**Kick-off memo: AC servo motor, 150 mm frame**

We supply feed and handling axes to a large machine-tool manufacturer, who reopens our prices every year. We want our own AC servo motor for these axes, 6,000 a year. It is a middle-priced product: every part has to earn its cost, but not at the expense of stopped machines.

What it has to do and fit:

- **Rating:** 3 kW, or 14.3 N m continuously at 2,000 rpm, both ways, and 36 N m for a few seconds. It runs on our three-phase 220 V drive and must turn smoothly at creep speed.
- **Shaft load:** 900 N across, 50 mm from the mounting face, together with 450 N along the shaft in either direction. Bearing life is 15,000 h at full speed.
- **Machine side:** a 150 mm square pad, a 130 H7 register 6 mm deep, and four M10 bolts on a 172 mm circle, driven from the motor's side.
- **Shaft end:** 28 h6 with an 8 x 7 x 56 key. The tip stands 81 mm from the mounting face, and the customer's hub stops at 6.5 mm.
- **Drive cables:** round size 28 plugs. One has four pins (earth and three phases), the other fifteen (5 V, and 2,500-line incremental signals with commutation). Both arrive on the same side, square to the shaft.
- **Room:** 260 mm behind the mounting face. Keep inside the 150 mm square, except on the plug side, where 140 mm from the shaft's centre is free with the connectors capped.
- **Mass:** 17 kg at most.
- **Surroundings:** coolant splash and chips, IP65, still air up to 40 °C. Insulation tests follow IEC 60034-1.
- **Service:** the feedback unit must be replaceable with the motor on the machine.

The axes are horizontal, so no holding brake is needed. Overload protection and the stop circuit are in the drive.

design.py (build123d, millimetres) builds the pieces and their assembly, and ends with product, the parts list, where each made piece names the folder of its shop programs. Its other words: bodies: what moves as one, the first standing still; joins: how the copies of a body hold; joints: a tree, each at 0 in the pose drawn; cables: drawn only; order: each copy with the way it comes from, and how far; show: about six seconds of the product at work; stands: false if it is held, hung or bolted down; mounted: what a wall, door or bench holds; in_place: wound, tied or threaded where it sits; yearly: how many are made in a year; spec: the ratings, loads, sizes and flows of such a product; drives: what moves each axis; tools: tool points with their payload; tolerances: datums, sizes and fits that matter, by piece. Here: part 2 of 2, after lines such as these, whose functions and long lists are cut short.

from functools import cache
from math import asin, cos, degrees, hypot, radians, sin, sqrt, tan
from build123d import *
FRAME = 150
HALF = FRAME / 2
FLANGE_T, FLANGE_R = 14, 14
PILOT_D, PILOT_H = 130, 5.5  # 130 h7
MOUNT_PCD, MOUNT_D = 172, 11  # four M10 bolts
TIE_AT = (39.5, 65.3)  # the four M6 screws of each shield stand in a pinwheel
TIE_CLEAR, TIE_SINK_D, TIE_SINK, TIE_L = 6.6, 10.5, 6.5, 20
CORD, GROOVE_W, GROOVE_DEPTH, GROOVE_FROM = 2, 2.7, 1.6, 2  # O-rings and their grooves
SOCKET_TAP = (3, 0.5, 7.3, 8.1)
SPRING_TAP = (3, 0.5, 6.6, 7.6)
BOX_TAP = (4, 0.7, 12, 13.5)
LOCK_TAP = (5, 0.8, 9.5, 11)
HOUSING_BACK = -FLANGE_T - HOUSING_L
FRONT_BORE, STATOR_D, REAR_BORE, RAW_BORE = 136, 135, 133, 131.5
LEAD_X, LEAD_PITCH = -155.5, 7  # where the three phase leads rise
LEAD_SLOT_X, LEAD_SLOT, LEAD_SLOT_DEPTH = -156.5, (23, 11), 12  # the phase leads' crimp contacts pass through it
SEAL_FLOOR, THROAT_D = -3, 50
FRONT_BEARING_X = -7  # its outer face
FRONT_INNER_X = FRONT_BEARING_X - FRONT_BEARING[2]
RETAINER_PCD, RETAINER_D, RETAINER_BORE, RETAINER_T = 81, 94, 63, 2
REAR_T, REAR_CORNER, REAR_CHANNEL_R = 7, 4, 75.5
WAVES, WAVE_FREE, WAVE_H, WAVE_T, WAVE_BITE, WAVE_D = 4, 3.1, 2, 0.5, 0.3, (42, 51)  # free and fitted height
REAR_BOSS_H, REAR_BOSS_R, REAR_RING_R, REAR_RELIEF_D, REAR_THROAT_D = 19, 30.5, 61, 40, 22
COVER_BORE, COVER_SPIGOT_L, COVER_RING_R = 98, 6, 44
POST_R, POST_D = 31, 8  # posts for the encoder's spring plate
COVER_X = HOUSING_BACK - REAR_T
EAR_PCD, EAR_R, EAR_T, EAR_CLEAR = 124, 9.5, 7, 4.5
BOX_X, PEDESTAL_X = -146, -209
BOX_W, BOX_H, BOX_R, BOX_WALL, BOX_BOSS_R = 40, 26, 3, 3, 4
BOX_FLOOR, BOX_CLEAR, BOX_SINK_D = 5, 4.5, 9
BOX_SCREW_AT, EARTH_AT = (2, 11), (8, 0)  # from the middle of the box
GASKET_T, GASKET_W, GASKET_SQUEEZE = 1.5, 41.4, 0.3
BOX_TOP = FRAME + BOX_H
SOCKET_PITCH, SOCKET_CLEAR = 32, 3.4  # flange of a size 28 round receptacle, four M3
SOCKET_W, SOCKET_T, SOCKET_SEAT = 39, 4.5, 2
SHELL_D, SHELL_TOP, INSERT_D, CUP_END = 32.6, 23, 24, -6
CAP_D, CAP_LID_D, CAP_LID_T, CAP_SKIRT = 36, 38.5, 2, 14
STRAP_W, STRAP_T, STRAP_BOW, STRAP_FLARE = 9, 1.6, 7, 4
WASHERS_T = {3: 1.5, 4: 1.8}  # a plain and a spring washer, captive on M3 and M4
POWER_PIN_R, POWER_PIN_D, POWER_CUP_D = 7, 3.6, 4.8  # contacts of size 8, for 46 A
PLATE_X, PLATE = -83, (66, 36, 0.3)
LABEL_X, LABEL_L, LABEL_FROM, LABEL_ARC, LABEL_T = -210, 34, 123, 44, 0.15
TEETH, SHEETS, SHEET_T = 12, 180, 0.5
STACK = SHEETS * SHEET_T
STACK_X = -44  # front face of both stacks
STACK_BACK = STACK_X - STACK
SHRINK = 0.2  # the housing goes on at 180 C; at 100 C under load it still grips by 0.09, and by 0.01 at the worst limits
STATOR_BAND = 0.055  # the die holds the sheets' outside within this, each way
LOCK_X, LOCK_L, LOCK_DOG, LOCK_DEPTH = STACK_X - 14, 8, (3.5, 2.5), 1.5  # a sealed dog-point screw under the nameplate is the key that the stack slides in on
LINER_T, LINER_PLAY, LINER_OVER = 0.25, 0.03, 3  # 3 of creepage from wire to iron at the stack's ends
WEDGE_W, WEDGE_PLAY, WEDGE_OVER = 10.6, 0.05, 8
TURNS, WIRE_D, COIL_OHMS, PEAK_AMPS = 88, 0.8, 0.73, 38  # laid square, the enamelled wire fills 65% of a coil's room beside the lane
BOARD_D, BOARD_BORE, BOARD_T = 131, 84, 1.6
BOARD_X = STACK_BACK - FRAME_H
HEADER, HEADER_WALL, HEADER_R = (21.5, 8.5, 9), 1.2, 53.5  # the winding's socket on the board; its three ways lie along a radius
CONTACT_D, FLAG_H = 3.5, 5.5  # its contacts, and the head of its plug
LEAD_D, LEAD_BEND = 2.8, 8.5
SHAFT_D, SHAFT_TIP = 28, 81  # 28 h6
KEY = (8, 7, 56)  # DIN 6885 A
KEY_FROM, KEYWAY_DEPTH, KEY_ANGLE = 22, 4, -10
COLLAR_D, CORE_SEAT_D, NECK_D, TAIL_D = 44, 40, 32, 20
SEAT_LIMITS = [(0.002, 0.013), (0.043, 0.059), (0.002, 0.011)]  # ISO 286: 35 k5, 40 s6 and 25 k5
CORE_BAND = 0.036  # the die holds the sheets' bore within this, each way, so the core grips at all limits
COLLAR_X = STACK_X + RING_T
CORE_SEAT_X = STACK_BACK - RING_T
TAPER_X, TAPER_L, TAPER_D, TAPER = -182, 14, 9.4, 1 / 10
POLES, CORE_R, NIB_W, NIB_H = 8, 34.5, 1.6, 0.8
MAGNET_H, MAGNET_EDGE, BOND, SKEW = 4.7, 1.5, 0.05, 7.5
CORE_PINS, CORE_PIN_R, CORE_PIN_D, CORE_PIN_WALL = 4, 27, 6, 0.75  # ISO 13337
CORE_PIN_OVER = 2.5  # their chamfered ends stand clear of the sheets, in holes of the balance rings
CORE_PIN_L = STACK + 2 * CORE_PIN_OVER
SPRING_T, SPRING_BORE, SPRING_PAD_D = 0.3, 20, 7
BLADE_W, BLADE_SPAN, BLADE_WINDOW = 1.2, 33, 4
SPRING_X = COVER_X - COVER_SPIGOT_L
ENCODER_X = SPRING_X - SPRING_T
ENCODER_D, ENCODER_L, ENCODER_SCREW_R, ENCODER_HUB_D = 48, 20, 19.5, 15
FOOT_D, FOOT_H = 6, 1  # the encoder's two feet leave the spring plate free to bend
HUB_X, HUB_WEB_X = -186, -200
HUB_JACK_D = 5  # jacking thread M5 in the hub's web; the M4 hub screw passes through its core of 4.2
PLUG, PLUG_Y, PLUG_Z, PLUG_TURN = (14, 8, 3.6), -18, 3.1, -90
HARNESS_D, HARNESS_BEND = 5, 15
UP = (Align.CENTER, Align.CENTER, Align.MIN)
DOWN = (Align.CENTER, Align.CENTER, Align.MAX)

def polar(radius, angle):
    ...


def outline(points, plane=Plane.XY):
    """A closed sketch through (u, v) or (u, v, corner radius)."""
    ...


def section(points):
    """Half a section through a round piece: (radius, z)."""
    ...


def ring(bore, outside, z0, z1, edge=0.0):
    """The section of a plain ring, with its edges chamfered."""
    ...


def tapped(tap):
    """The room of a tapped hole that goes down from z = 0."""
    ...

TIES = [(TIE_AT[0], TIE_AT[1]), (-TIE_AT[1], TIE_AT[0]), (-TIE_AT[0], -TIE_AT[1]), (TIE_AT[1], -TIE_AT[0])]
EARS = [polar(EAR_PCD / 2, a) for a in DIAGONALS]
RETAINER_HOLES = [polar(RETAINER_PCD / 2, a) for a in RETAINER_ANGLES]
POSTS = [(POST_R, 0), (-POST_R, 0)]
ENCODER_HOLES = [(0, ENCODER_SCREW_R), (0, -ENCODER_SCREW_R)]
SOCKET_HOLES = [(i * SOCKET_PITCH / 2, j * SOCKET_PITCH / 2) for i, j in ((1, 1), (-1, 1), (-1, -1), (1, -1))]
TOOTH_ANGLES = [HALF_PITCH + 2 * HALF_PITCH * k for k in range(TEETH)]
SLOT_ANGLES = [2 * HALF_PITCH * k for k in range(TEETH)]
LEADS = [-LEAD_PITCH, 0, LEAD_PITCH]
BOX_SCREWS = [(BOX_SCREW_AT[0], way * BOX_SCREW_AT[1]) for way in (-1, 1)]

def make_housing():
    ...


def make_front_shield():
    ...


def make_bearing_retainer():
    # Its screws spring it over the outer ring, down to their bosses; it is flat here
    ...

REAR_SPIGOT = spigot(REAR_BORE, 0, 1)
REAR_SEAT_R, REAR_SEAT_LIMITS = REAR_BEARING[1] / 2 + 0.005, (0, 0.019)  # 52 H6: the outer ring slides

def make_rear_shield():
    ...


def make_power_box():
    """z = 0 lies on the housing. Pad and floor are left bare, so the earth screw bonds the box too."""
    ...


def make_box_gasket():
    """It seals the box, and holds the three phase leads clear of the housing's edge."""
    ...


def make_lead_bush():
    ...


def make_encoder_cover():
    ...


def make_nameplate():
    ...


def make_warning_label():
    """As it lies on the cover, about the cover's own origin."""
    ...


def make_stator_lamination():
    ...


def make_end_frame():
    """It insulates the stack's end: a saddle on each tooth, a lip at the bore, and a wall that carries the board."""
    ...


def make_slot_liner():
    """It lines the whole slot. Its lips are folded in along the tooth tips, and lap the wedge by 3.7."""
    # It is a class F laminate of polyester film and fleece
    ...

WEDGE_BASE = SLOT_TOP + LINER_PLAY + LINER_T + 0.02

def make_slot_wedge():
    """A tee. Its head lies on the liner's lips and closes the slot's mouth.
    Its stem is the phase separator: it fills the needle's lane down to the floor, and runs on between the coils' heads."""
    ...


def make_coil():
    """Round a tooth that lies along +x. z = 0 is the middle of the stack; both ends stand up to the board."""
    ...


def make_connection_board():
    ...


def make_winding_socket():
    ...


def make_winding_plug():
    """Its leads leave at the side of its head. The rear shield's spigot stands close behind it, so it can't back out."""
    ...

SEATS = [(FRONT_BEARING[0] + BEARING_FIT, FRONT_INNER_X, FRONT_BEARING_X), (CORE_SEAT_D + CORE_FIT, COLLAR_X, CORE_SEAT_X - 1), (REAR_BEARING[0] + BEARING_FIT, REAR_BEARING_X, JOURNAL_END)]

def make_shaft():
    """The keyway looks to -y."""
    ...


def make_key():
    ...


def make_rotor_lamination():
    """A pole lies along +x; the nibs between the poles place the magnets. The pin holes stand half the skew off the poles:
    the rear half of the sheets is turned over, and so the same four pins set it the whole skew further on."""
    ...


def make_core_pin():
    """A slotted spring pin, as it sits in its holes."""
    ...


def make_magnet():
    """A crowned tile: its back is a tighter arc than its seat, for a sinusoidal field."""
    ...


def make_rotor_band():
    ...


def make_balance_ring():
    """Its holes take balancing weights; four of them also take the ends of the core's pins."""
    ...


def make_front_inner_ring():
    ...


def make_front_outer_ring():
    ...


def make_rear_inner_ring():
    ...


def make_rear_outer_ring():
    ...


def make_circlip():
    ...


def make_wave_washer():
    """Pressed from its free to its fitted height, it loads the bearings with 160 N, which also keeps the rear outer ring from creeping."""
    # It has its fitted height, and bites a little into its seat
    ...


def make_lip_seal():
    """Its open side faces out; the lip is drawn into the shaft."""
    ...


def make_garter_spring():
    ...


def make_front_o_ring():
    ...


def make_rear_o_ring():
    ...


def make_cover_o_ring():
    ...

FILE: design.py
# ================================================================ encoder; z = 0 lies under its feet
SPRING_SLOT = 2  # trims the encoder's zero, once its hub is set on the taper


def make_encoder_spring():
    """A stiff middle plate hangs from the posts on four blades, and carries the encoder's feet on four more that lie square to them.
    So the encoder follows the shaft along the axis and across it (200 and 160 N/mm), but doesn't turn (2400 N m/rad)."""
    inset = (BLADE_W + BLADE_WINDOW) / 2
    with BuildPart() as spring:
        with BuildSketch() as flat:
            RectangleRounded(2 * POST_R + BLADE_W, 2 * ENCODER_SCREW_R + BLADE_W, 2)
            with GridLocations(0, 2 * (ENCODER_SCREW_R - inset), 1, 2):
                RectangleRounded(BLADE_SPAN, BLADE_WINDOW, 1, mode=Mode.SUBTRACT)
            with GridLocations(2 * (POST_R - inset), 0, 2, 1):
                RectangleRounded(BLADE_WINDOW, BLADE_SPAN, 1, mode=Mode.SUBTRACT)
            with Locations(ENCODER_HOLES):
                Circle(SPRING_PAD_D / 2)
            with Locations(POSTS):
                SlotCenterToCenter(SPRING_SLOT, SPRING_PAD_D, rotation=90)
            roots = [v for v in flat.vertices() for along, across in ((v.X, abs(v.Y) - ENCODER_SCREW_R), (v.Y, abs(v.X) - POST_R)) if abs(along) < SPRING_PAD_D and abs(abs(across) - BLADE_W / 2) < 0.01]
            fillet(roots, 1)
            Circle(SPRING_BORE / 2, mode=Mode.SUBTRACT)
            with Locations(POSTS):
                SlotCenterToCenter(SPRING_SLOT, 3.4, rotation=90, mode=Mode.SUBTRACT)
            with Locations(ENCODER_HOLES):
                Circle(3.4 / 2, mode=Mode.SUBTRACT)
        extrude(amount=SPRING_T)
    return spring.part


def make_encoder_body():
    bore, r = ENCODER_HUB_D / 2 + 0.05, ENCODER_D / 2
    with BuildPart() as body:
        revolve(section([(bore, -FOOT_H), (r, -FOOT_H, 0.5), (r, -ENCODER_L), (r - 2.5, -ENCODER_L), (r - 2.5, 6 - ENCODER_L), (bore, 6 - ENCODER_L)]), Axis.Z)
        with Locations(ENCODER_HOLES):
            Cylinder(FOOT_D / 2, FOOT_H, align=DOWN)
            add(tapped(SPRING_TAP), mode=Mode.SUBTRACT)
    return body.part


def make_encoder_hub():
    """The taper hub with the code disc."""
    r, front, web = ENCODER_HUB_D / 2, HUB_X - ENCODER_X, HUB_WEB_X - ENCODER_X
    taper = lambda z: (TAPER_D - TAPER * (TAPER_X - ENCODER_X - z)) / 2
    disc = 4 - ENCODER_L
    with BuildPart() as hub:
        revolve(section([(taper(front), front), (r + 1.5, front), (r + 1.5, 0.1 - FOOT_H), (r, 0.1 - FOOT_H), (r, disc + 1.9), (r + 3, disc + 1.9), (r + 3, disc), (20, disc), (20, disc - 1), (r, disc - 1), (r, disc - 3),
                         (4, disc - 3), (4, web), (HUB_JACK_D / 2, web), (HUB_JACK_D / 2, web + 3), (taper(web + 3), web + 3)]), Axis.Z)
    return hub.part


def make_encoder_board():
    """With its sensor chip, two line drivers and the keyed socket. Its parts stand on +z."""
    with BuildPart() as board:
        revolve(ring(10, ENCODER_D, 0, BOARD_T), Axis.Z)
        with Locations((0, 0, BOARD_T)):
            with Locations((-14, 2), (14, 2)):
                Box(4.4, 10, 1.5, align=UP)
            with Locations((0, 14)):
                Box(7, 7, 1.2, align=UP)
            with Locations((0, PLUG_Y + 3, 0)):
                Box(PLUG[0] + 2.4, 7, 2 * PLUG_Z, align=UP)
            with Locations((0, PLUG_Y, PLUG_Z)):
                add(plug_body(0), mode=Mode.SUBTRACT)
    return board.part


def plug_body(tight):
    with BuildPart() as plug:
        Box(PLUG[0] + tight, PLUG[1], PLUG[2] + tight)
        with Locations((3, 0, PLUG[2] / 2)):  # its key
            Box(1.5, PLUG[1], 1.2)
    return plug.part


def make_encoder_plug():
    """It holds in its socket by friction."""
    return plug_body(0.04)


# ================================================================ receptacles, bought; z = 0 is the top of box or pedestal
SOCKET_FOOT = SOCKET_SEAT - 0.3  # the cap's gasket is squeezed
SOCKET_FACE = SOCKET_FOOT + SOCKET_T
POWER_PINS = [polar(POWER_PIN_R, a) for a in (0, 270, 180, 90)]  # 1 earth, 2 U, 3 V, 4 W
ENCODER_PINS = [polar(8.8, 36 * k) for k in range(10)] + [polar(3.8, 72 * k) for k in range(5)]


def receptacle_shell():
    """The flanged shell with its insulator."""
    r, bore = SHELL_D / 2, SHELL_D / 2 - 2.3
    with BuildPart() as shell:
        with BuildSketch(Plane.XY.offset(SOCKET_FOOT)):
            RectangleRounded(SOCKET_W, SOCKET_W, BOX_R)
            with Locations(SOCKET_HOLES):
                Circle(SOCKET_CLEAR / 2, mode=Mode.SUBTRACT)
        extrude(amount=SOCKET_T)
        chamfer(shell.faces().sort_by(Axis.Z)[-1].outer_wire().edges(), 0.4)
        revolve(section([(0, -2), (INSERT_D / 2, -2), (INSERT_D / 2, SOCKET_FOOT + 1), (r, SOCKET_FOOT + 1), (r, SHELL_TOP - 1), (r - 1, SHELL_TOP), (bore, SHELL_TOP), (bore, 9), (0, 9)]), Axis.Z)
        with Locations((0, bore, 9)):  # its key
            Box(2.5, 2.5, SHELL_TOP - 11, align=UP)
    return shell.part


def receptacle(pins, pin_d, cup_d):
    with BuildPart() as unit:
        add(receptacle_shell())
        with Locations([(x, y, CUP_END) for x, y in pins]):  # pins and solder cups
            Cylinder(pin_d / 2, SHELL_TOP - 4 - CUP_END, align=UP)
            Cylinder(cup_d / 2, -CUP_END, align=UP)
    return unit.part


def make_power_receptacle():
    return receptacle(POWER_PINS, POWER_PIN_D, POWER_CUP_D)


def make_encoder_receptacle():
    return receptacle(ENCODER_PINS, 1.5, 2)


def dust_cap():
    """Cap, strap and flange gasket are one moulding."""
    top, root = SHELL_TOP + CAP_LID_T, -SOCKET_W / 2 - 0.2
    with BuildPart() as cap:
        with BuildSketch(Plane.YZ):
            with Locations((root, top / 2)):
                Ellipse(STRAP_BOW, top / 2)
                Ellipse(STRAP_BOW - STRAP_T, top / 2 - STRAP_T, mode=Mode.SUBTRACT)
                Rectangle(2 * STRAP_BOW, 2 * top, align=(Align.MIN, Align.CENTER), mode=Mode.SUBTRACT)
            with Locations((root, top)):
                Rectangle(4, STRAP_T, align=(Align.MIN, Align.MAX))
        extrude(amount=STRAP_W / 2 + STRAP_FLARE, both=True)
        edge = [(STRAP_W / 2, -1), (STRAP_W / 2, top - STRAP_FLARE, 3 * STRAP_FLARE), (STRAP_W / 2 + STRAP_FLARE, top + 0.5)]  # the strap flares into the lid
        extrude(outline(edge + [(-x, *rest) for x, *rest in edge[::-1]], Plane.XZ), SOCKET_W, both=True, mode=Mode.INTERSECT)
        with BuildSketch():
            RectangleRounded(BOX_W + 0.4, BOX_W + 0.4, BOX_R)
            Circle(INSERT_D / 2 + 0.2, mode=Mode.SUBTRACT)
            with Locations(SOCKET_HOLES):
                Circle(SOCKET_CLEAR / 2, mode=Mode.SUBTRACT)
        extrude(amount=SOCKET_SEAT)
        revolve(section([(0, top), (CAP_LID_D / 2, top, 0.4), (CAP_LID_D / 2, SHELL_TOP), (CAP_D / 2 - 0.3, SHELL_TOP), (CAP_D / 2, SHELL_TOP - CAP_SKIRT), (SHELL_D / 2, SHELL_TOP - CAP_SKIRT), (SHELL_D / 2, SHELL_TOP), (0, SHELL_TOP)]), Axis.Z)
    return cap.part


def make_power_cap():
    return dust_cap()


def make_encoder_cap():
    return dust_cap()


LUG_T, LUG_D, LUG_REACH, LUG_BARREL, LUG_ANGLE = 0.8, 8, 11, (4.4, 6), 240


def make_earth_lug():
    """A ring lug; its crimp barrel lies along +x."""
    d, length = LUG_BARREL
    with BuildPart() as lug:
        with BuildSketch():
            Circle(LUG_D / 2)
            Rectangle(LUG_REACH - 1, d - 0.4, align=(Align.MIN, Align.CENTER))
            Circle(4.3 / 2, mode=Mode.SUBTRACT)
        extrude(amount=LUG_T)
        with BuildSketch(Plane.YZ.offset(LUG_REACH)):
            with Locations((0, d / 2 + 0.1)):
                Circle(d / 2)
        extrude(amount=-length)
    return lug.part


# ================================================================ screws, bought
def shank(d, length):
    return [(0, -length), (0.38 * d, -length), (d / 2, 0.12 * d - length), (d / 2, 0)]


def cap_screw(d, length, head_d, key):
    """ISO 4762."""
    with BuildPart() as screw:
        revolve(section([*shank(d, length), (head_d / 2, 0), (head_d / 2, 0.9 * d), (0.45 * head_d, d), (0, d)]), Axis.Z)
        with BuildSketch(Plane.XY.offset(d)):
            RegularPolygon(key / 2, 6, major_radius=False)
        extrude(amount=-0.55 * d, mode=Mode.SUBTRACT)
    return screw.part


def pan_screw(d, length, head_d, head_h, washers=0.0):
    """ISO 7045; with washers, a plain and a spring washer are captive under the head, and z = 0 lies under them."""
    r, top = head_d / 2, washers + head_h
    under = [(r + 0.3, 0), (r + 0.3, 0.5), (r - 0.6, 0.5), (r, 0.7), (r, washers - 0.2), (r - 0.6, washers)] if washers else []
    with BuildPart() as screw:
        revolve(section([*shank(d, length - washers), *under, (r, washers), (r, top, 0.5 * head_h), (0, top)]), Axis.Z)
        with BuildSketch(Plane.XY.offset(top)):
            Rectangle(d, 0.27 * d)
            Rectangle(0.27 * d, d)
        extrude(amount=-0.55 * head_h, mode=Mode.SUBTRACT)
    return screw.part


BOX_SCREW_L, EARTH_SCREW_L, SOCKET_SCREW_L = 12, 14, 14


def make_shield_screw():
    return cap_screw(6, TIE_L, 10, 5)


def make_cover_screw():
    return cap_screw(4, 14, 7, 3)


def make_retainer_screw():
    return pan_screw(4, 10, 8, 3.1)


def make_hub_screw():
    return cap_screw(4, 12, 7, 3)


def make_spring_screw():
    return pan_screw(3, 6, 5.6, 2.4)


def make_earth_screw():
    return pan_screw(4, EARTH_SCREW_L, 8, 3.1, WASHERS_T[4])


def make_lock_screw():
    """ISO 4028; z = 0 is its top."""
    r, dog, shoulder = LOCK_TAP[0] / 2, LOCK_DOG[0] / 2, LOCK_DOG[1] - LOCK_L
    with BuildPart() as screw:
        revolve(section([(0, 0), (r - 0.4, 0), (r, -0.4), (r, shoulder + r - dog), (dog, shoulder), (dog, -LOCK_L), (0, -LOCK_L)]), Axis.Z)
        with BuildSketch():
            RegularPolygon(r / 2, 6, major_radius=False)
        extrude(amount=-3, mode=Mode.SUBTRACT)
    return screw.part


def make_box_screw():
    """ISO 10642; z = 0 is its top."""
    d, head = BOX_TAP[0], 1.12 * BOX_TAP[0]
    with BuildPart() as screw:
        revolve(section([*shank(d, BOX_SCREW_L)[:-1], (d / 2, d / 2 - head), (head, 0), (0, 0)]), Axis.Z)
        with BuildSketch():
            RegularPolygon(2.5 / 2, 6, major_radius=False)
        extrude(amount=-1.5, mode=Mode.SUBTRACT)
    return screw.part


def make_receptacle_screw():
    return pan_screw(3, SOCKET_SCREW_L, 5.6, 2.4, WASHERS_T[3])


# ================================================================ assembly
AXIS = Plane((0, 0, HALF), x_dir=(0, 1, 0), z_dir=(1, 0, 0)).location


def at(x, turn=0.0, place=(0, 0)):
    """On the motor's axis at x, z toward the shaft's tip."""
    return AXIS * Rot(0, 0, turn) * Pos(*place, x)


def back(x, place=(0, 0), turn=0.0):
    """The same, z toward the encoder."""
    return at(x, turn, place) * Rot(0, 180, 0)


O_RING_AT = GROOVE_FROM + GROOVE_W / 2
MAGNET_RINGS = [(STACK_X - STACK / 2, KEY_ANGLE), (STACK_BACK, KEY_ANGLE + SKEW)]  # where each starts, how it is turned
ROTOR_SHEET_PLACES = [at(STACK_X - (k + 1) * SHEET_T, KEY_ANGLE) if 2 * k < SHEETS else back(STACK_X - k * SHEET_T, turn=KEY_ANGLE + SKEW) for k in range(SHEETS)]
BOARD_BACK = ENCODER_X - ENCODER_L
HARNESS_X = BOARD_BACK - BOARD_T - PLUG_Z

if __name__ == "__main__":
    stator_sheet, rotor_sheet, end_frame, liner, wedge, coil = make_stator_lamination(), make_rotor_lamination(), make_end_frame(), make_slot_liner(), make_slot_wedge(), make_coil()
    magnet, band, balance_ring, core_pin = make_magnet(), make_rotor_band(), make_balance_ring(), make_core_pin()
    shield_screw, cover_screw, retainer_screw, spring_screw = make_shield_screw(), make_cover_screw(), make_retainer_screw(), make_spring_screw()
    box_screw, receptacle_screw = make_box_screw(), make_receptacle_screw()
    assembly = Compound(children=[
        at(-FLANGE_T) * make_housing(),  # Housing-1
        at(0) * make_front_shield(),  # Front shield-1
        at(HOUSING_BACK) * make_rear_shield(),  # Rear shield-1
        at(COVER_X) * make_encoder_cover(),  # Encoder cover-1
        Pos(BOX_X, 0, FRAME) * make_power_box(),  # Power box-1
        Pos(BOX_X, 0, FRAME) * make_box_gasket(),  # Box gasket-1
        Pos(LEAD_SLOT_X, 0, FRAME + GASKET_T) * make_lead_bush(),  # Lead bush-1
        Pos(PLATE_X, 0, FRAME) * make_nameplate(),  # Nameplate-1
        at(COVER_X) * make_warning_label(),  # Warning label-1
        *[at(STACK_BACK + k * SHEET_T) * stator_sheet for k in range(SHEETS)],  # Stator lamination
        at(STACK_X) * end_frame,  # End frame-1
        back(STACK_BACK) * end_frame,  # End frame-2
        *[at(STACK_BACK - LINER_OVER, a) * liner for a in SLOT_ANGLES],  # Slot liner
        *[at(STACK_BACK - WEDGE_OVER, a, (WEDGE_BASE, 0)) * wedge for a in SLOT_ANGLES],  # Slot wedge
        *[at(STACK_X - STACK / 2, a) * Rot(180, 0, 0) * coil for a in TOOTH_ANGLES],  # Coil
        back(BOARD_X) * make_connection_board(),  # Connection board-1
        back(BOARD_X - BOARD_T, (-HEADER_R, 0)) * make_winding_socket(),  # Winding socket-1
        back(BOARD_X - BOARD_T, (-HEADER_R, 0)) * make_winding_plug(),  # Winding plug-1
        at(0, KEY_ANGLE) * make_shaft(),  # Shaft-1
        at(KEY_FROM + KEY[2] / 2, KEY_ANGLE, (0, KEYWAY_DEPTH - SHAFT_D / 2)) * make_key(),  # Key-1
        *[place * rotor_sheet for place in ROTOR_SHEET_PLACES],  # Rotor lamination
        *[at(STACK_BACK - CORE_PIN_OVER, KEY_ANGLE + SKEW / 2 + 360 * k / CORE_PINS, (CORE_PIN_R, 0)) * core_pin for k in range(CORE_PINS)],  # Core pin
        *[at(x, turn + 360 * k / POLES) * magnet for x, turn in MAGNET_RINGS for k in range(POLES)],  # Magnet
        *[at(x + STACK / 4) * band for x, _ in MAGNET_RINGS],  # Rotor band
        *[at(x, KEY_ANGLE + SKEW / 2) * balance_ring for x in (STACK_X, CORE_SEAT_X)],  # Balance ring
        at(FRONT_INNER_X) * make_front_inner_ring(),  # Front inner ring-1
        at(FRONT_INNER_X) * make_front_outer_ring(),  # Front outer ring-1
        at(HOUSING_BACK + WAVE_H) * make_rear_inner_ring(),  # Rear inner ring-1
        at(HOUSING_BACK + WAVE_H) * make_rear_outer_ring(),  # Rear outer ring-1
        at(FRONT_BEARING_X) * make_circlip(),  # Circlip-1
        at(FRONT_INNER_X - RETAINER_T) * make_bearing_retainer(),  # Bearing retainer-1
        at(HOUSING_BACK - WAVE_BITE) * make_wave_washer(),  # Wave washer-1
        at(SEAL_FLOOR) * make_lip_seal(),  # Lip seal-1
        at(SEAL_FLOOR) * make_garter_spring(),  # Garter spring-1
        at(-FLANGE_T - O_RING_AT) * make_front_o_ring(),  # Front O-ring-1
        at(HOUSING_BACK + O_RING_AT) * make_rear_o_ring(),  # Rear O-ring-1
        at(COVER_X - O_RING_AT) * make_cover_o_ring(),  # Cover O-ring-1
        at(ENCODER_X) * make_encoder_spring(),  # Encoder spring-1
        at(ENCODER_X) * make_encoder_body(),  # Encoder body-1
        at(ENCODER_X) * make_encoder_hub(),  # Encoder hub-1
        back(BOARD_BACK, turn=PLUG_TURN) * make_encoder_board(),  # Encoder board-1
        back(HARNESS_X, (0, PLUG_Y), PLUG_TURN) * make_encoder_plug(),  # Encoder plug-1
        Pos(BOX_X, 0, BOX_TOP) * make_power_receptacle(),  # Power receptacle-1
        Pos(BOX_X, 0, BOX_TOP) * make_power_cap(),  # Power cap-1
        Pos(PEDESTAL_X, 0, FRAME) * make_encoder_receptacle(),  # Encoder receptacle-1
        Pos(PEDESTAL_X, 0, FRAME) * make_encoder_cap(),  # Encoder cap-1
        Pos(BOX_X, 0, FRAME + BOX_FLOOR) * Pos(EARTH_AT) * Rot(0, 0, LUG_ANGLE) * make_earth_lug(),  # Earth lug-1
        Pos(BOX_X, 0, FRAME + BOX_FLOOR + LUG_T) * Pos(EARTH_AT) * make_earth_screw(),  # Earth screw-1
        Pos(LOCK_X, 0, HALF + STATOR_D / 2 - LOCK_DEPTH + LOCK_L) * make_lock_screw(),  # Lock screw-1
        *[place * shield_screw for place in [at(-TIE_SINK, 0, p) for p in TIES] + [back(COVER_X, p) for p in TIES]],  # Shield screw
        *[back(COVER_X - EAR_T, p) * cover_screw for p in EARS],  # Cover screw
        *[back(FRONT_INNER_X - RETAINER_T, p) * retainer_screw for p in RETAINER_HOLES],  # Retainer screw
        *[place * spring_screw for place in [at(SPRING_X, 0, p) for p in ENCODER_HOLES] + [back(ENCODER_X, p) for p in POSTS]],  # Spring screw
        back(HUB_WEB_X) * make_hub_screw(),  # Hub screw-1
        *[Pos(BOX_X + x, y, FRAME + BOX_FLOOR) * box_screw for x, y in BOX_SCREWS],  # Box screw
        *[Pos(centre + x, y, top + SOCKET_FACE) * receptacle_screw for centre, top in ((PEDESTAL_X, FRAME), (BOX_X, BOX_TOP)) for x, y in SOCKET_HOLES],  # Receptacle screw
    ])


# ================================================================ product
def copies(name, last, first=1):
    return [f"{name}-{k}" for k in range(first, last + 1)]


def put(what, way, travel):
    return {"put": [what] if isinstance(what, str) else what, "from": way, "travel": travel}


def made(folder, material, finish):
    return {"folder": folder, "material": material, "finish": finish}


def bought(name, material, finish, grams, **more):
    return {"bought": name, "material": material, "finish": finish, "grams": grams, **more}


def washer_screw(tap, length, grams):
    d, pitch = tap[:2]
    thread = {"male": True, "d": d, "pitch": pitch, "from": [0, 0, 0], "to": [0, 0, WASHERS_T[d] - length]}
    return bought(f"pan head screw M{d}x{length} with captive plain and spring washers", "steel", "blackened steel", grams, threads=[thread])


def fit(d, z, size):
    """A toleranced diameter round a piece's own z."""
    return {"at": [d / 2, 0, z], "size": size}


def seat_fit(d, z, limits):
    """The same, for a seat that is drawn between its limits; these count from the whole millimetre."""
    return fit(d, z, [round(round(d) + limit - d, 3) for limit in limits])


FRONT, REAR, ABOVE, BELOW = [1, 0, 0], [-1, 0, 0], [0, 0, 1], [0, 0, -1]
ENCODER = "incremental encoder 48 mm, 2500 lines with U V W, 5 V 0.2 A, taper hub with jacking thread M5"
POWER_SOCKET = "round flange receptacle size 28, 4 pins of 3.6 mm, 500 V 46 A, with gasket and tethered cap"
ENCODER_SOCKET = "round flange receptacle size 28, 15 pins, 5 A, with gasket and tethered cap"
OIL_SEAL = "radial shaft seal DIN 3760 35x55x8, FKM"
STATOR_SHEETS, ROTOR_SHEETS = copies("Stator lamination", SHEETS), copies("Rotor lamination", SHEETS)
COILS, LINERS, WEDGES, MAGNETS = copies("Coil", TEETH), copies("Slot liner", TEETH), copies("Slot wedge", TEETH), copies("Magnet", 2 * POLES)
CORE_PIN_COPIES = copies("Core pin", CORE_PINS)
# The earth lead's spare turn in the box: x and y from the box's middle, height over its floor, and heading
EARTH_TURN = [(-5.1, -13.9, 2.6, 180), (-14.4, -4.2, 4.2, 90), (-14.4, 4.2, 5, 90), (-4, 14, 6.4, 0), (4.2, 8.2, 6.4, -71)]


def round_axis(x, radius, angle, way):
    """A cable's point on a circle round the motor's axis; way is 1 or -1."""
    y, z = polar(radius, angle)
    return ["frame", [x, y, HALF + z], [0, *polar(way, angle + 90)]]


def phase_lead(y, pin):
    """From the winding's plug, a quarter turn behind the board, and up through the slot to its solder cup."""
    radius, bend, plug_x = HEADER_R - y, LEAD_BEND + LEAD_PITCH + y, BOARD_X - BOARD_T - HEADER[2] - FLAG_H / 2
    leaves = 90 + degrees(asin((bend - y) / (radius + bend)))
    return [["frame", [plug_x, -radius, HALF + HEADER[1] / 2], ABOVE], round_axis((plug_x + LEAD_X) / 2, radius, 140, -1), round_axis(LEAD_X, radius, leaves, -1),
            ["frame", [LEAD_X, y, HALF + polar(radius + bend, leaves)[1]], ABOVE], ["frame", [LEAD_X, y, FRAME], ABOVE], ["frame", [BOX_X + pin[0], pin[1], BOX_TOP + CUP_END], ABOVE]]


def earth_lead():
    """From the lug, once round the phase leads, and up to pin 1."""
    barrel = [a + b for a, b in zip(EARTH_AT, polar(LUG_REACH, LUG_ANGLE))]
    turn = [(*barrel, LUG_BARREL[0] / 2 + 0.1, LUG_ANGLE), *EARTH_TURN]
    return [*(["frame", [BOX_X + x, y, FRAME + BOX_FLOOR + z], [*polar(1, heading), 0]] for x, y, z, heading in turn), ["frame", [BOX_X + POWER_PIN_R, 0, BOX_TOP + CUP_END], ABOVE]]


def harness():
    """From the encoder's plug, three quarters of a turn inside the cover, and up the pedestal."""
    out = PLUG[1] / 2 - PLUG_Y
    radius = hypot(out, HARNESS_BEND) + HARNESS_BEND
    joins, leaves = 180 + degrees(asin(HARNESS_BEND / (radius - HARNESS_BEND))), 90 - degrees(asin(HARNESS_BEND / (radius + HARNESS_BEND)))
    return [["frame", [HARNESS_X, -out, HALF], [0, -1, 0]], ["frame", [HARNESS_X, -out - HARNESS_BEND, HALF - HARNESS_BEND], BELOW],
            *(round_axis(HARNESS_X, radius, a, 1) for a in (joins, 270, 315, 0)), round_axis(PEDESTAL_X, radius, leaves, 1),
            ["frame", [PEDESTAL_X, 0, HALF + polar(radius + HARNESS_BEND, leaves)[1]], ABOVE], ["frame", [PEDESTAL_X, 0, FRAME + CUP_END], ABOVE]]


product = {
    "name": "AC servo motor, 150 mm frame, 3 kW",
    "yearly": 6000,
    "pieces": {
        "Housing": made("housing", "aluminium 6063-T6", "black anodised"),
        "Front shield": {**made("front_shield", "aluminium A380", "aluminium"), "inside": "black paint"},  # black all over, but for its turned faces
        "Rear shield": made("rear_shield", "aluminium A380", "black paint"),
        "Encoder cover": made("encoder_cover", "aluminium A380", "black paint"),
        "Power box": made("power_box", "aluminium A380", "black paint"),
        "Box gasket": made("box_gasket", "rubber NBR", "black rubber"),
        "Nameplate": made("nameplate", "aluminium 1050-H14", "aluminium"),
        "Stator lamination": made("stator_lamination", "electrical steel M400-50A", "steel"),
        "End frame": made("end_frame", "PBT-GF30 V0", "#e6dfc8 plastic"),
        "Slot liner": made("slot_liner", "PET", "white plastic"),
        "Slot wedge": made("slot_wedge", "PBT-GF30 V0", "#7a4a22 plastic"),
        "Connection board": made("connection_board", "FR4", "green plastic"),
        "Shaft": made("shaft", "steel C45", "steel"),
        "Rotor lamination": made("rotor_lamination", "electrical steel M400-50A", "steel"),
        "Balance ring": made("balance_ring", "free-cutting steel 11SMnPb30", "steel"),
        "Bearing retainer": made("bearing_retainer", "structural steel S355", "zinc steel"),
        "Encoder spring": made("encoder_spring", "stainless spring steel 301", "stainless steel"),
        "Coil": bought(f"enamelled copper winding wire {WIRE_D} mm, grade 2, class F, {TURNS} turns", "copper", "copper", 98),
        "Magnet": bought("arc magnet NdFeB N38SH 26 x 4.7 x 45", "NdFeB", "nickel", 33),  # north and south face out in turn
        "Core pin": bought(f"slotted spring pin ISO 13337 {CORE_PIN_D}x{CORE_PIN_L:.0f}", "spring steel", "blackened steel", 9),
        "Rotor band": bought("glass-fibre banding tape 20 x 0.2", "glass fibre", "#d9d2a0 plastic", 2),
        "Key": bought("parallel key DIN 6885 A 8x7x56", "steel", "steel", 24),
        "Front inner ring": bought("ball bearing 6207-2RS", "steel", "steel", 90),
        "Front outer ring": bought("ball bearing 6207-2RS", "steel", "steel", 200),
        "Rear inner ring": bought("ball bearing 6205-2RS", "steel", "steel", 40),
        "Rear outer ring": bought("ball bearing 6205-2RS", "steel", "steel", 90),
        "Circlip": bought("circlip DIN 471 35x1.5", "spring steel", "blackened steel", 4, flexible=True),
        "Wave washer": bought(f"wave spring washer 51x42x0.5, {WAVES} waves, free height {WAVE_FREE}, for bearing 6205", "spring steel", "blackened steel", 3, flexible=True),
        "Lip seal": bought(OIL_SEAL, "rubber FKM", "#9a3c1c rubber", 17),
        "Garter spring": bought(OIL_SEAL, "spring steel", "steel", 1),
        "Front O-ring": {"bought": f"ORING {FRONT_BORE - 2 * CORD}x{CORD}"},
        "Rear O-ring": {"bought": f"ORING {REAR_BORE - 2 * CORD}x{CORD}"},
        "Cover O-ring": {"bought": f"ORING {COVER_BORE - 2 * CORD}x{CORD}"},
        "Encoder body": bought(ENCODER, "aluminium", "black anodised", 70, threads=[{"male": False, "d": 3, "pitch": 0.5, "from": [x, y, 0], "to": [x, y, -SPRING_TAP[2]]} for x, y in ENCODER_HOLES]),
        "Encoder hub": bought(ENCODER, "steel", "steel", 25),
        "Encoder board": bought(ENCODER, "FR4", "green plastic", 9),
        "Encoder plug": bought("keyed wire-to-board plug, 15 ways, 1 A", "PA6", "white plastic", 1),
        "Winding socket": bought("keyed board socket, 3 ways at 7 mm, 500 V 45 A, 150 C", "PA6-GF30 V0", "black plastic", 5),
        "Winding plug": bought("keyed right-angle plug with latching crimp contacts, 3 ways at 7 mm, 500 V 45 A, 150 C", "PA6-GF30 V0", "black plastic", 6),
        "Power receptacle": bought(POWER_SOCKET, "aluminium", "black paint", 45),
        "Power cap": bought(POWER_SOCKET, "rubber", "black rubber", 10),
        "Encoder receptacle": bought(ENCODER_SOCKET, "aluminium", "black paint", 45),
        "Encoder cap": bought(ENCODER_SOCKET, "rubber", "black rubber", 10),
        "Lead bush": bought("oblong silicone cable bush for a slot 23 x 11", "silicone", "black rubber", 0.3),
        "Earth lug": bought("ring terminal M4, 2.5 mm2", "copper", "tin", 1),
        "Warning label": bought("self-adhesive label 40 x 34", "PET", "white plastic", 0.3),
        "Shield screw": {"bought": f"ISO4762 M6x{TIE_L}", "finish": "blackened steel"},
        "Cover screw": {"bought": "ISO4762 M4x14", "finish": "blackened steel"},
        "Retainer screw": {"bought": "ISO7045 M4x10"},
        "Hub screw": {"bought": "ISO4762 M4x12"},
        "Spring screw": {"bought": "ISO7045 M3x6"},
        "Earth screw": {**washer_screw(BOX_TAP, EARTH_SCREW_L, 2.7), "finish": "zinc steel"},

        "Lock screw": bought("set screw ISO 4028 M5x8, dog point", "steel", "blackened steel", 0.8, threads=[{"male": True, "d": 5, "pitch": 0.8, "from": [0, 0, 0], "to": [0, 0, LOCK_DOG[1] - LOCK_L]}]),
        "Box screw": {"bought": f"ISO10642 M4x{BOX_SCREW_L}", "finish": "zinc steel"},
        "Receptacle screw": washer_screw(SOCKET_TAP, SOCKET_SCREW_L, 1.3),
    },
    "bodies": {
        "frame": ["Housing-1"],
        "rotor": ["Shaft-1", "Key-1", *ROTOR_SHEETS, *CORE_PIN_COPIES, *MAGNETS, *copies("Rotor band", 2), *copies("Balance ring", 2), "Front inner ring-1", "Rear inner ring-1", "Circlip-1", "Encoder hub-1", "Hub screw-1"],
    },
    "joins": [
        *[[sheet, following, "weld"] for sheet, following in zip(STATOR_SHEETS, STATOR_SHEETS[1:])],
        # The shrink fit alone carries torque and heat; the lock screw only clocks the stack.
        *[[sheet, "Housing-1", "press"] for sheet in STATOR_SHEETS],
        # All four pins grip every sheet of the rotor, and make one pack of them; one pin is named for each sheet
        *[[sheet, CORE_PIN_COPIES[k % CORE_PINS], "press"] for k, sheet in enumerate(ROTOR_SHEETS)],
        # The pack goes on at 280 C, where its bore is 0.03 over the seat at the tightest limits.
        *[[sheet, "Shaft-1", "press"] for sheet in ROTOR_SHEETS],
        # The impregnating varnish bonds all insulation to the coils and to every sheet; one partner is named for each
        ["End frame-1", STATOR_SHEETS[-1], "glue"], ["End frame-2", STATOR_SHEETS[0], "glue"],
        *[[piece, STATOR_SHEETS[SHEETS // 2], "glue"] for piece in LINERS],
        *[[wedge, coil, "glue"] for wedge, coil in zip(WEDGES, COILS)],
        *[[coil, frame, "tie"] for coil in COILS for frame in copies("End frame", 2)],
        *[[piece, "Connection board-1", "solder"] for piece in (*COILS, "Winding socket-1")],
        # A magnet is bonded to all the sheets under it; the middle one is named
        *[[magnet, ROTOR_SHEETS[SHEETS // 4 + k // POLES * SHEETS // 2], "glue"] for k, magnet in enumerate(MAGNETS)],
        *[[f"Rotor band-{k // POLES + 1}", magnet, "glue"] for k, magnet in enumerate(MAGNETS)],
        # The balance rings and the rear bearing go on warm
        *[[piece, "Shaft-1", "press"] for piece in ("Balance ring-1", "Balance ring-2", "Front inner ring-1", "Rear inner ring-1", "Key-1")],
        ["Lip seal-1", "Front shield-1", "press"],
        ["Lead bush-1", "Power box-1", "press"],
        ["Encoder plug-1", "Encoder board-1", "press"], ["Winding plug-1", "Winding socket-1", "press"],  # friction locks that a hand undoes
        ["Nameplate-1", "Housing-1", "glue"],
        ["Warning label-1", "Encoder cover-1", "glue"],
    ],
    "tolerances": {
        "Shaft": {"datums": [[SEATS[1][0] / 2, 0, STACK_X - STACK / 2], [COLLAR_D / 2 - 1, 0, COLLAR_X]],
                  "features": [fit(SHAFT_D, KEY_FROM, "h6"), *[seat_fit(d, (shoulder + end) / 2, limits) for (d, shoulder, end), limits in zip(SEATS, SEAT_LIMITS)]]},
        "Rotor lamination": {"features": [fit(CORE_SEAT_D, SHEET_T / 2, [-CORE_BAND, CORE_BAND])]},
        "Stator lamination": {"features": [fit(STATOR_D + SHRINK, SHEET_T / 2, [-STATOR_BAND, STATOR_BAND])]},
        "Housing": {"features": [fit(STATOR_D, STACK_X - STACK / 2 + FLANGE_T, "JS7")]},
        "Front shield": {"features": [fit(PILOT_D, PILOT_H / 2, "h7")]},
        "Rear shield": {"datums": [[HALF - 4, 0, 0], [REAR_SPIGOT[0][0], 0, GROOVE_FROM / 2], [TIE_AT[0] + TIE_CLEAR / 2, TIE_AT[1], -REAR_T / 2]],
                        "features": [seat_fit(2 * REAR_SEAT_R, REAR_BOSS_H / 2, REAR_SEAT_LIMITS)]},
    },
    "joints": [{"name": "shaft", "type": "hinge", "on": "frame", "moves": "rotor", "at": [0, 0, HALF], "axis": FRONT}],
    # 1.02 N m per ampere: 14 A at rated torque, and 38 A at the peak, where the teeth begin to saturate. 124 V between lines at 2000 rpm.
    "drives": [{"joint": "shaft", "by": ["Coil-1", "Magnet-1"], "rated": 14.3, "peak": 36, "speed": 12000, "brake": False}],
    "tools": [{"on": "Shaft-1", "at": [KEY_FROM + KEY[2] / 2, 0, HALF], "payload_kg": 92}],
    # Power rail: the drive in its own cabinet, three phases up to 220 V, 14 A rated and 38 A for seconds. Pins 2, 3 and 4 of the power receptacle (46 A)
    #   feed the planes U, V and W of the connection board by FEP leads of 2.5 mm2 and the winding's plug (45 A); each plane feeds four coils, which meet in the star plane.
    # Earth: pin 1, by a lead of 2.5 mm2 to a lug on the box's bare floor; a screw of its own takes it into a bare thread of the housing.
    # Encoder rail: the drive, 5 V, 0.2 A. The screened harness carries it, and the pairs A, B, Z, U, V and W, between plug and 15-pin receptacle.
    # There is no brake and no fan. Fuses, overload trip and stop circuit belong to the drive, which cuts the three phases.
    # Both receptacles are wired and tested on the bench, with the encoder's plug, the lug and the phase leads' bare crimp contacts; nothing is soldered on the motor. All leads have their drawn lengths.
    # The harness ends in fifteen sleeved wires, one to a solder cup
    "cables": [
        *[{"d": LEAD_D, "finish": f"{colour} plastic", "through": phase_lead(y, pin)} for y, pin, colour in zip(LEADS, POWER_PINS[1:], ("red", "yellow", "blue"))],
        {"d": LEAD_D, "finish": "green plastic", "through": earth_lead()},
        {"d": HARNESS_D, "finish": "grey plastic", "through": harness()},
    ],
    # Every screw that has no spring washer goes in with thread-locker.
    "order": [
        {"put": ["Housing-1"]},
        put("Lock screw-1", ABOVE, 20),
        {"group": "stator", "steps": [
            {"put": STATOR_SHEETS[:1]},
            *[put(sheet, FRONT, 2) for sheet in STATOR_SHEETS[1:]],
            put(LINERS, FRONT, 100),
            put("End frame-1", FRONT, 30),
            put("End frame-2", REAR, 30),
            {"put": COILS, "in_place": "wound"},
            put(WEDGES, FRONT, 125),
            put("Connection board-1", REAR, 20),
            put("Winding socket-1", REAR, 15)]},
        # The round dog leads the notch in while the hot housing still has 0.3 of play.
        put("@stator", FRONT, 160),
        {"group": "front end", "steps": [
            {"put": ["Front shield-1"]},
            put(["Front outer ring-1", "Front inner ring-1"], REAR, 30),
            put("Bearing retainer-1", REAR, 20),
            put(copies("Retainer screw", 3), REAR, 20),
            put("Front O-ring-1", REAR, 20)]},
        # The sheets are stacked on a mandrel and four pilots, and squeezed; the spring pins push the pilots out.
        {"group": "rotor core", "steps": [{"put": ROTOR_SHEETS[:1]}, *[put(sheet, REAR, 2) for sheet in ROTOR_SHEETS[1:]], put(CORE_PIN_COPIES, REAR, 100)]},
        {"group": "rotor", "steps": [
            {"put": ["Shaft-1"]},
            put("Balance ring-1", REAR, 165),
            put("@rotor core", REAR, 160),
            put("Balance ring-2", REAR, 70),
            *[put(magnet, [0, *polar(1, MAGNET_RINGS[k // POLES][1] + 360 * k / POLES)], 10) for k, magnet in enumerate(MAGNETS)],
            {"put": copies("Rotor band", 2), "in_place": "wound"},
            put(["Rear inner ring-1", "Rear outer ring-1"], REAR, 50),
            put("@front end", FRONT, 115),
            put("Circlip-1", FRONT, 95)]},
        put("@rotor", FRONT, 200),
        put(copies("Shield screw", 4), FRONT, 35),
        put("Box gasket-1", ABOVE, 20),
        put("Power box-1", ABOVE, 30),
        put("Lead bush-1", ABOVE, 30),
        put(copies("Box screw", 2), ABOVE, 40),
        # The earth lead lets the receptacle stand beside the box for the lug's screw. The phase leads then go through the bush one by one, without their plug.
        # At the open rear end their contacts are latched into it (red U outermost, yellow V, blue W), and it is plugged in.
        put("Earth lug-1", ABOVE, 30),
        put("Earth screw-1", ABOVE, 40),
        put(["Power receptacle-1", "Power cap-1"], ABOVE, 30),
        put(copies("Receptacle screw", 8, 5), ABOVE, 40),
        put("Winding plug-1", REAR, 30),
        {"group": "rear end", "steps": [
            {"put": ["Rear shield-1"]},
            put("Wave washer-1", FRONT, 30),
            put("Rear O-ring-1", FRONT, 25),
            put("Cover O-ring-1", REAR, 15)]},
        put("@rear end", REAR, 50),
        put(copies("Shield screw", 8, 5), REAR, 35),
        {"group": "encoder", "steps": [
            {"put": ["Encoder body-1", "Encoder hub-1", "Encoder board-1"]},
            put("Encoder spring-1", FRONT, 15),
            put(copies("Spring screw", 2), FRONT, 15)]},
        put("@encoder", REAR, 30),
        put("Hub screw-1", REAR, 35),
        put(copies("Spring screw", 4, 3), REAR, 40),
        # The harness's plug drops through the pedestal, and is plugged in while the cover stands 100 back.
        {"group": "cover", "steps": [
            {"put": ["Encoder cover-1"]},
            put(["Encoder receptacle-1", "Encoder cap-1"], ABOVE, 30),
            put(copies("Receptacle screw", 4), ABOVE, 40)]},
        put("Encoder plug-1", [0, *polar(1, PLUG_TURN - 90)], 15),
        put("@cover", REAR, 55),
        put(copies("Cover screw", 4), REAR, 60),
        put(["Lip seal-1", "Garter spring-1"], FRONT, 95),
        put("Key-1", [0, *polar(1, KEY_ANGLE - 90)], 15),
        put("Nameplate-1", ABOVE, 15),
        put("Warning label-1", [0, *polar(1, LABEL_FROM + LABEL_ARC / 2)], 20),
    ],
    "show": [{"move": {"shaft": 90}, "seconds": 0.8}, {"move": {"shaft": 270}, "seconds": 0.8}, {"move": {"shaft": 1440}, "seconds": 2.6, "steady": True}, {"move": {"shaft": 0}, "seconds": 1.8}],
    "stands": False,
    "mounted": ["Front shield-1"],
    "spec": {
        "grams": 15000,
        "size": [313, 150, 201],
        "volts": 220,
        "watts": 3000,
        "ip": 65,
        "mates": [["Front shield-1", f"PCD {MOUNT_PCD}"]],
        "loads": [{"on": "Shaft-1", "newtons": 900, "way": BELOW, "at": [KEY_FROM + KEY[2] / 2, 0, HALF]}, {"on": "Shaft-1", "newtons": 450, "way": REAR, "at": [SHAFT_TIP, 0, HALF]}, {"joint": "shaft", "newton_metres": 36}],
    },
}
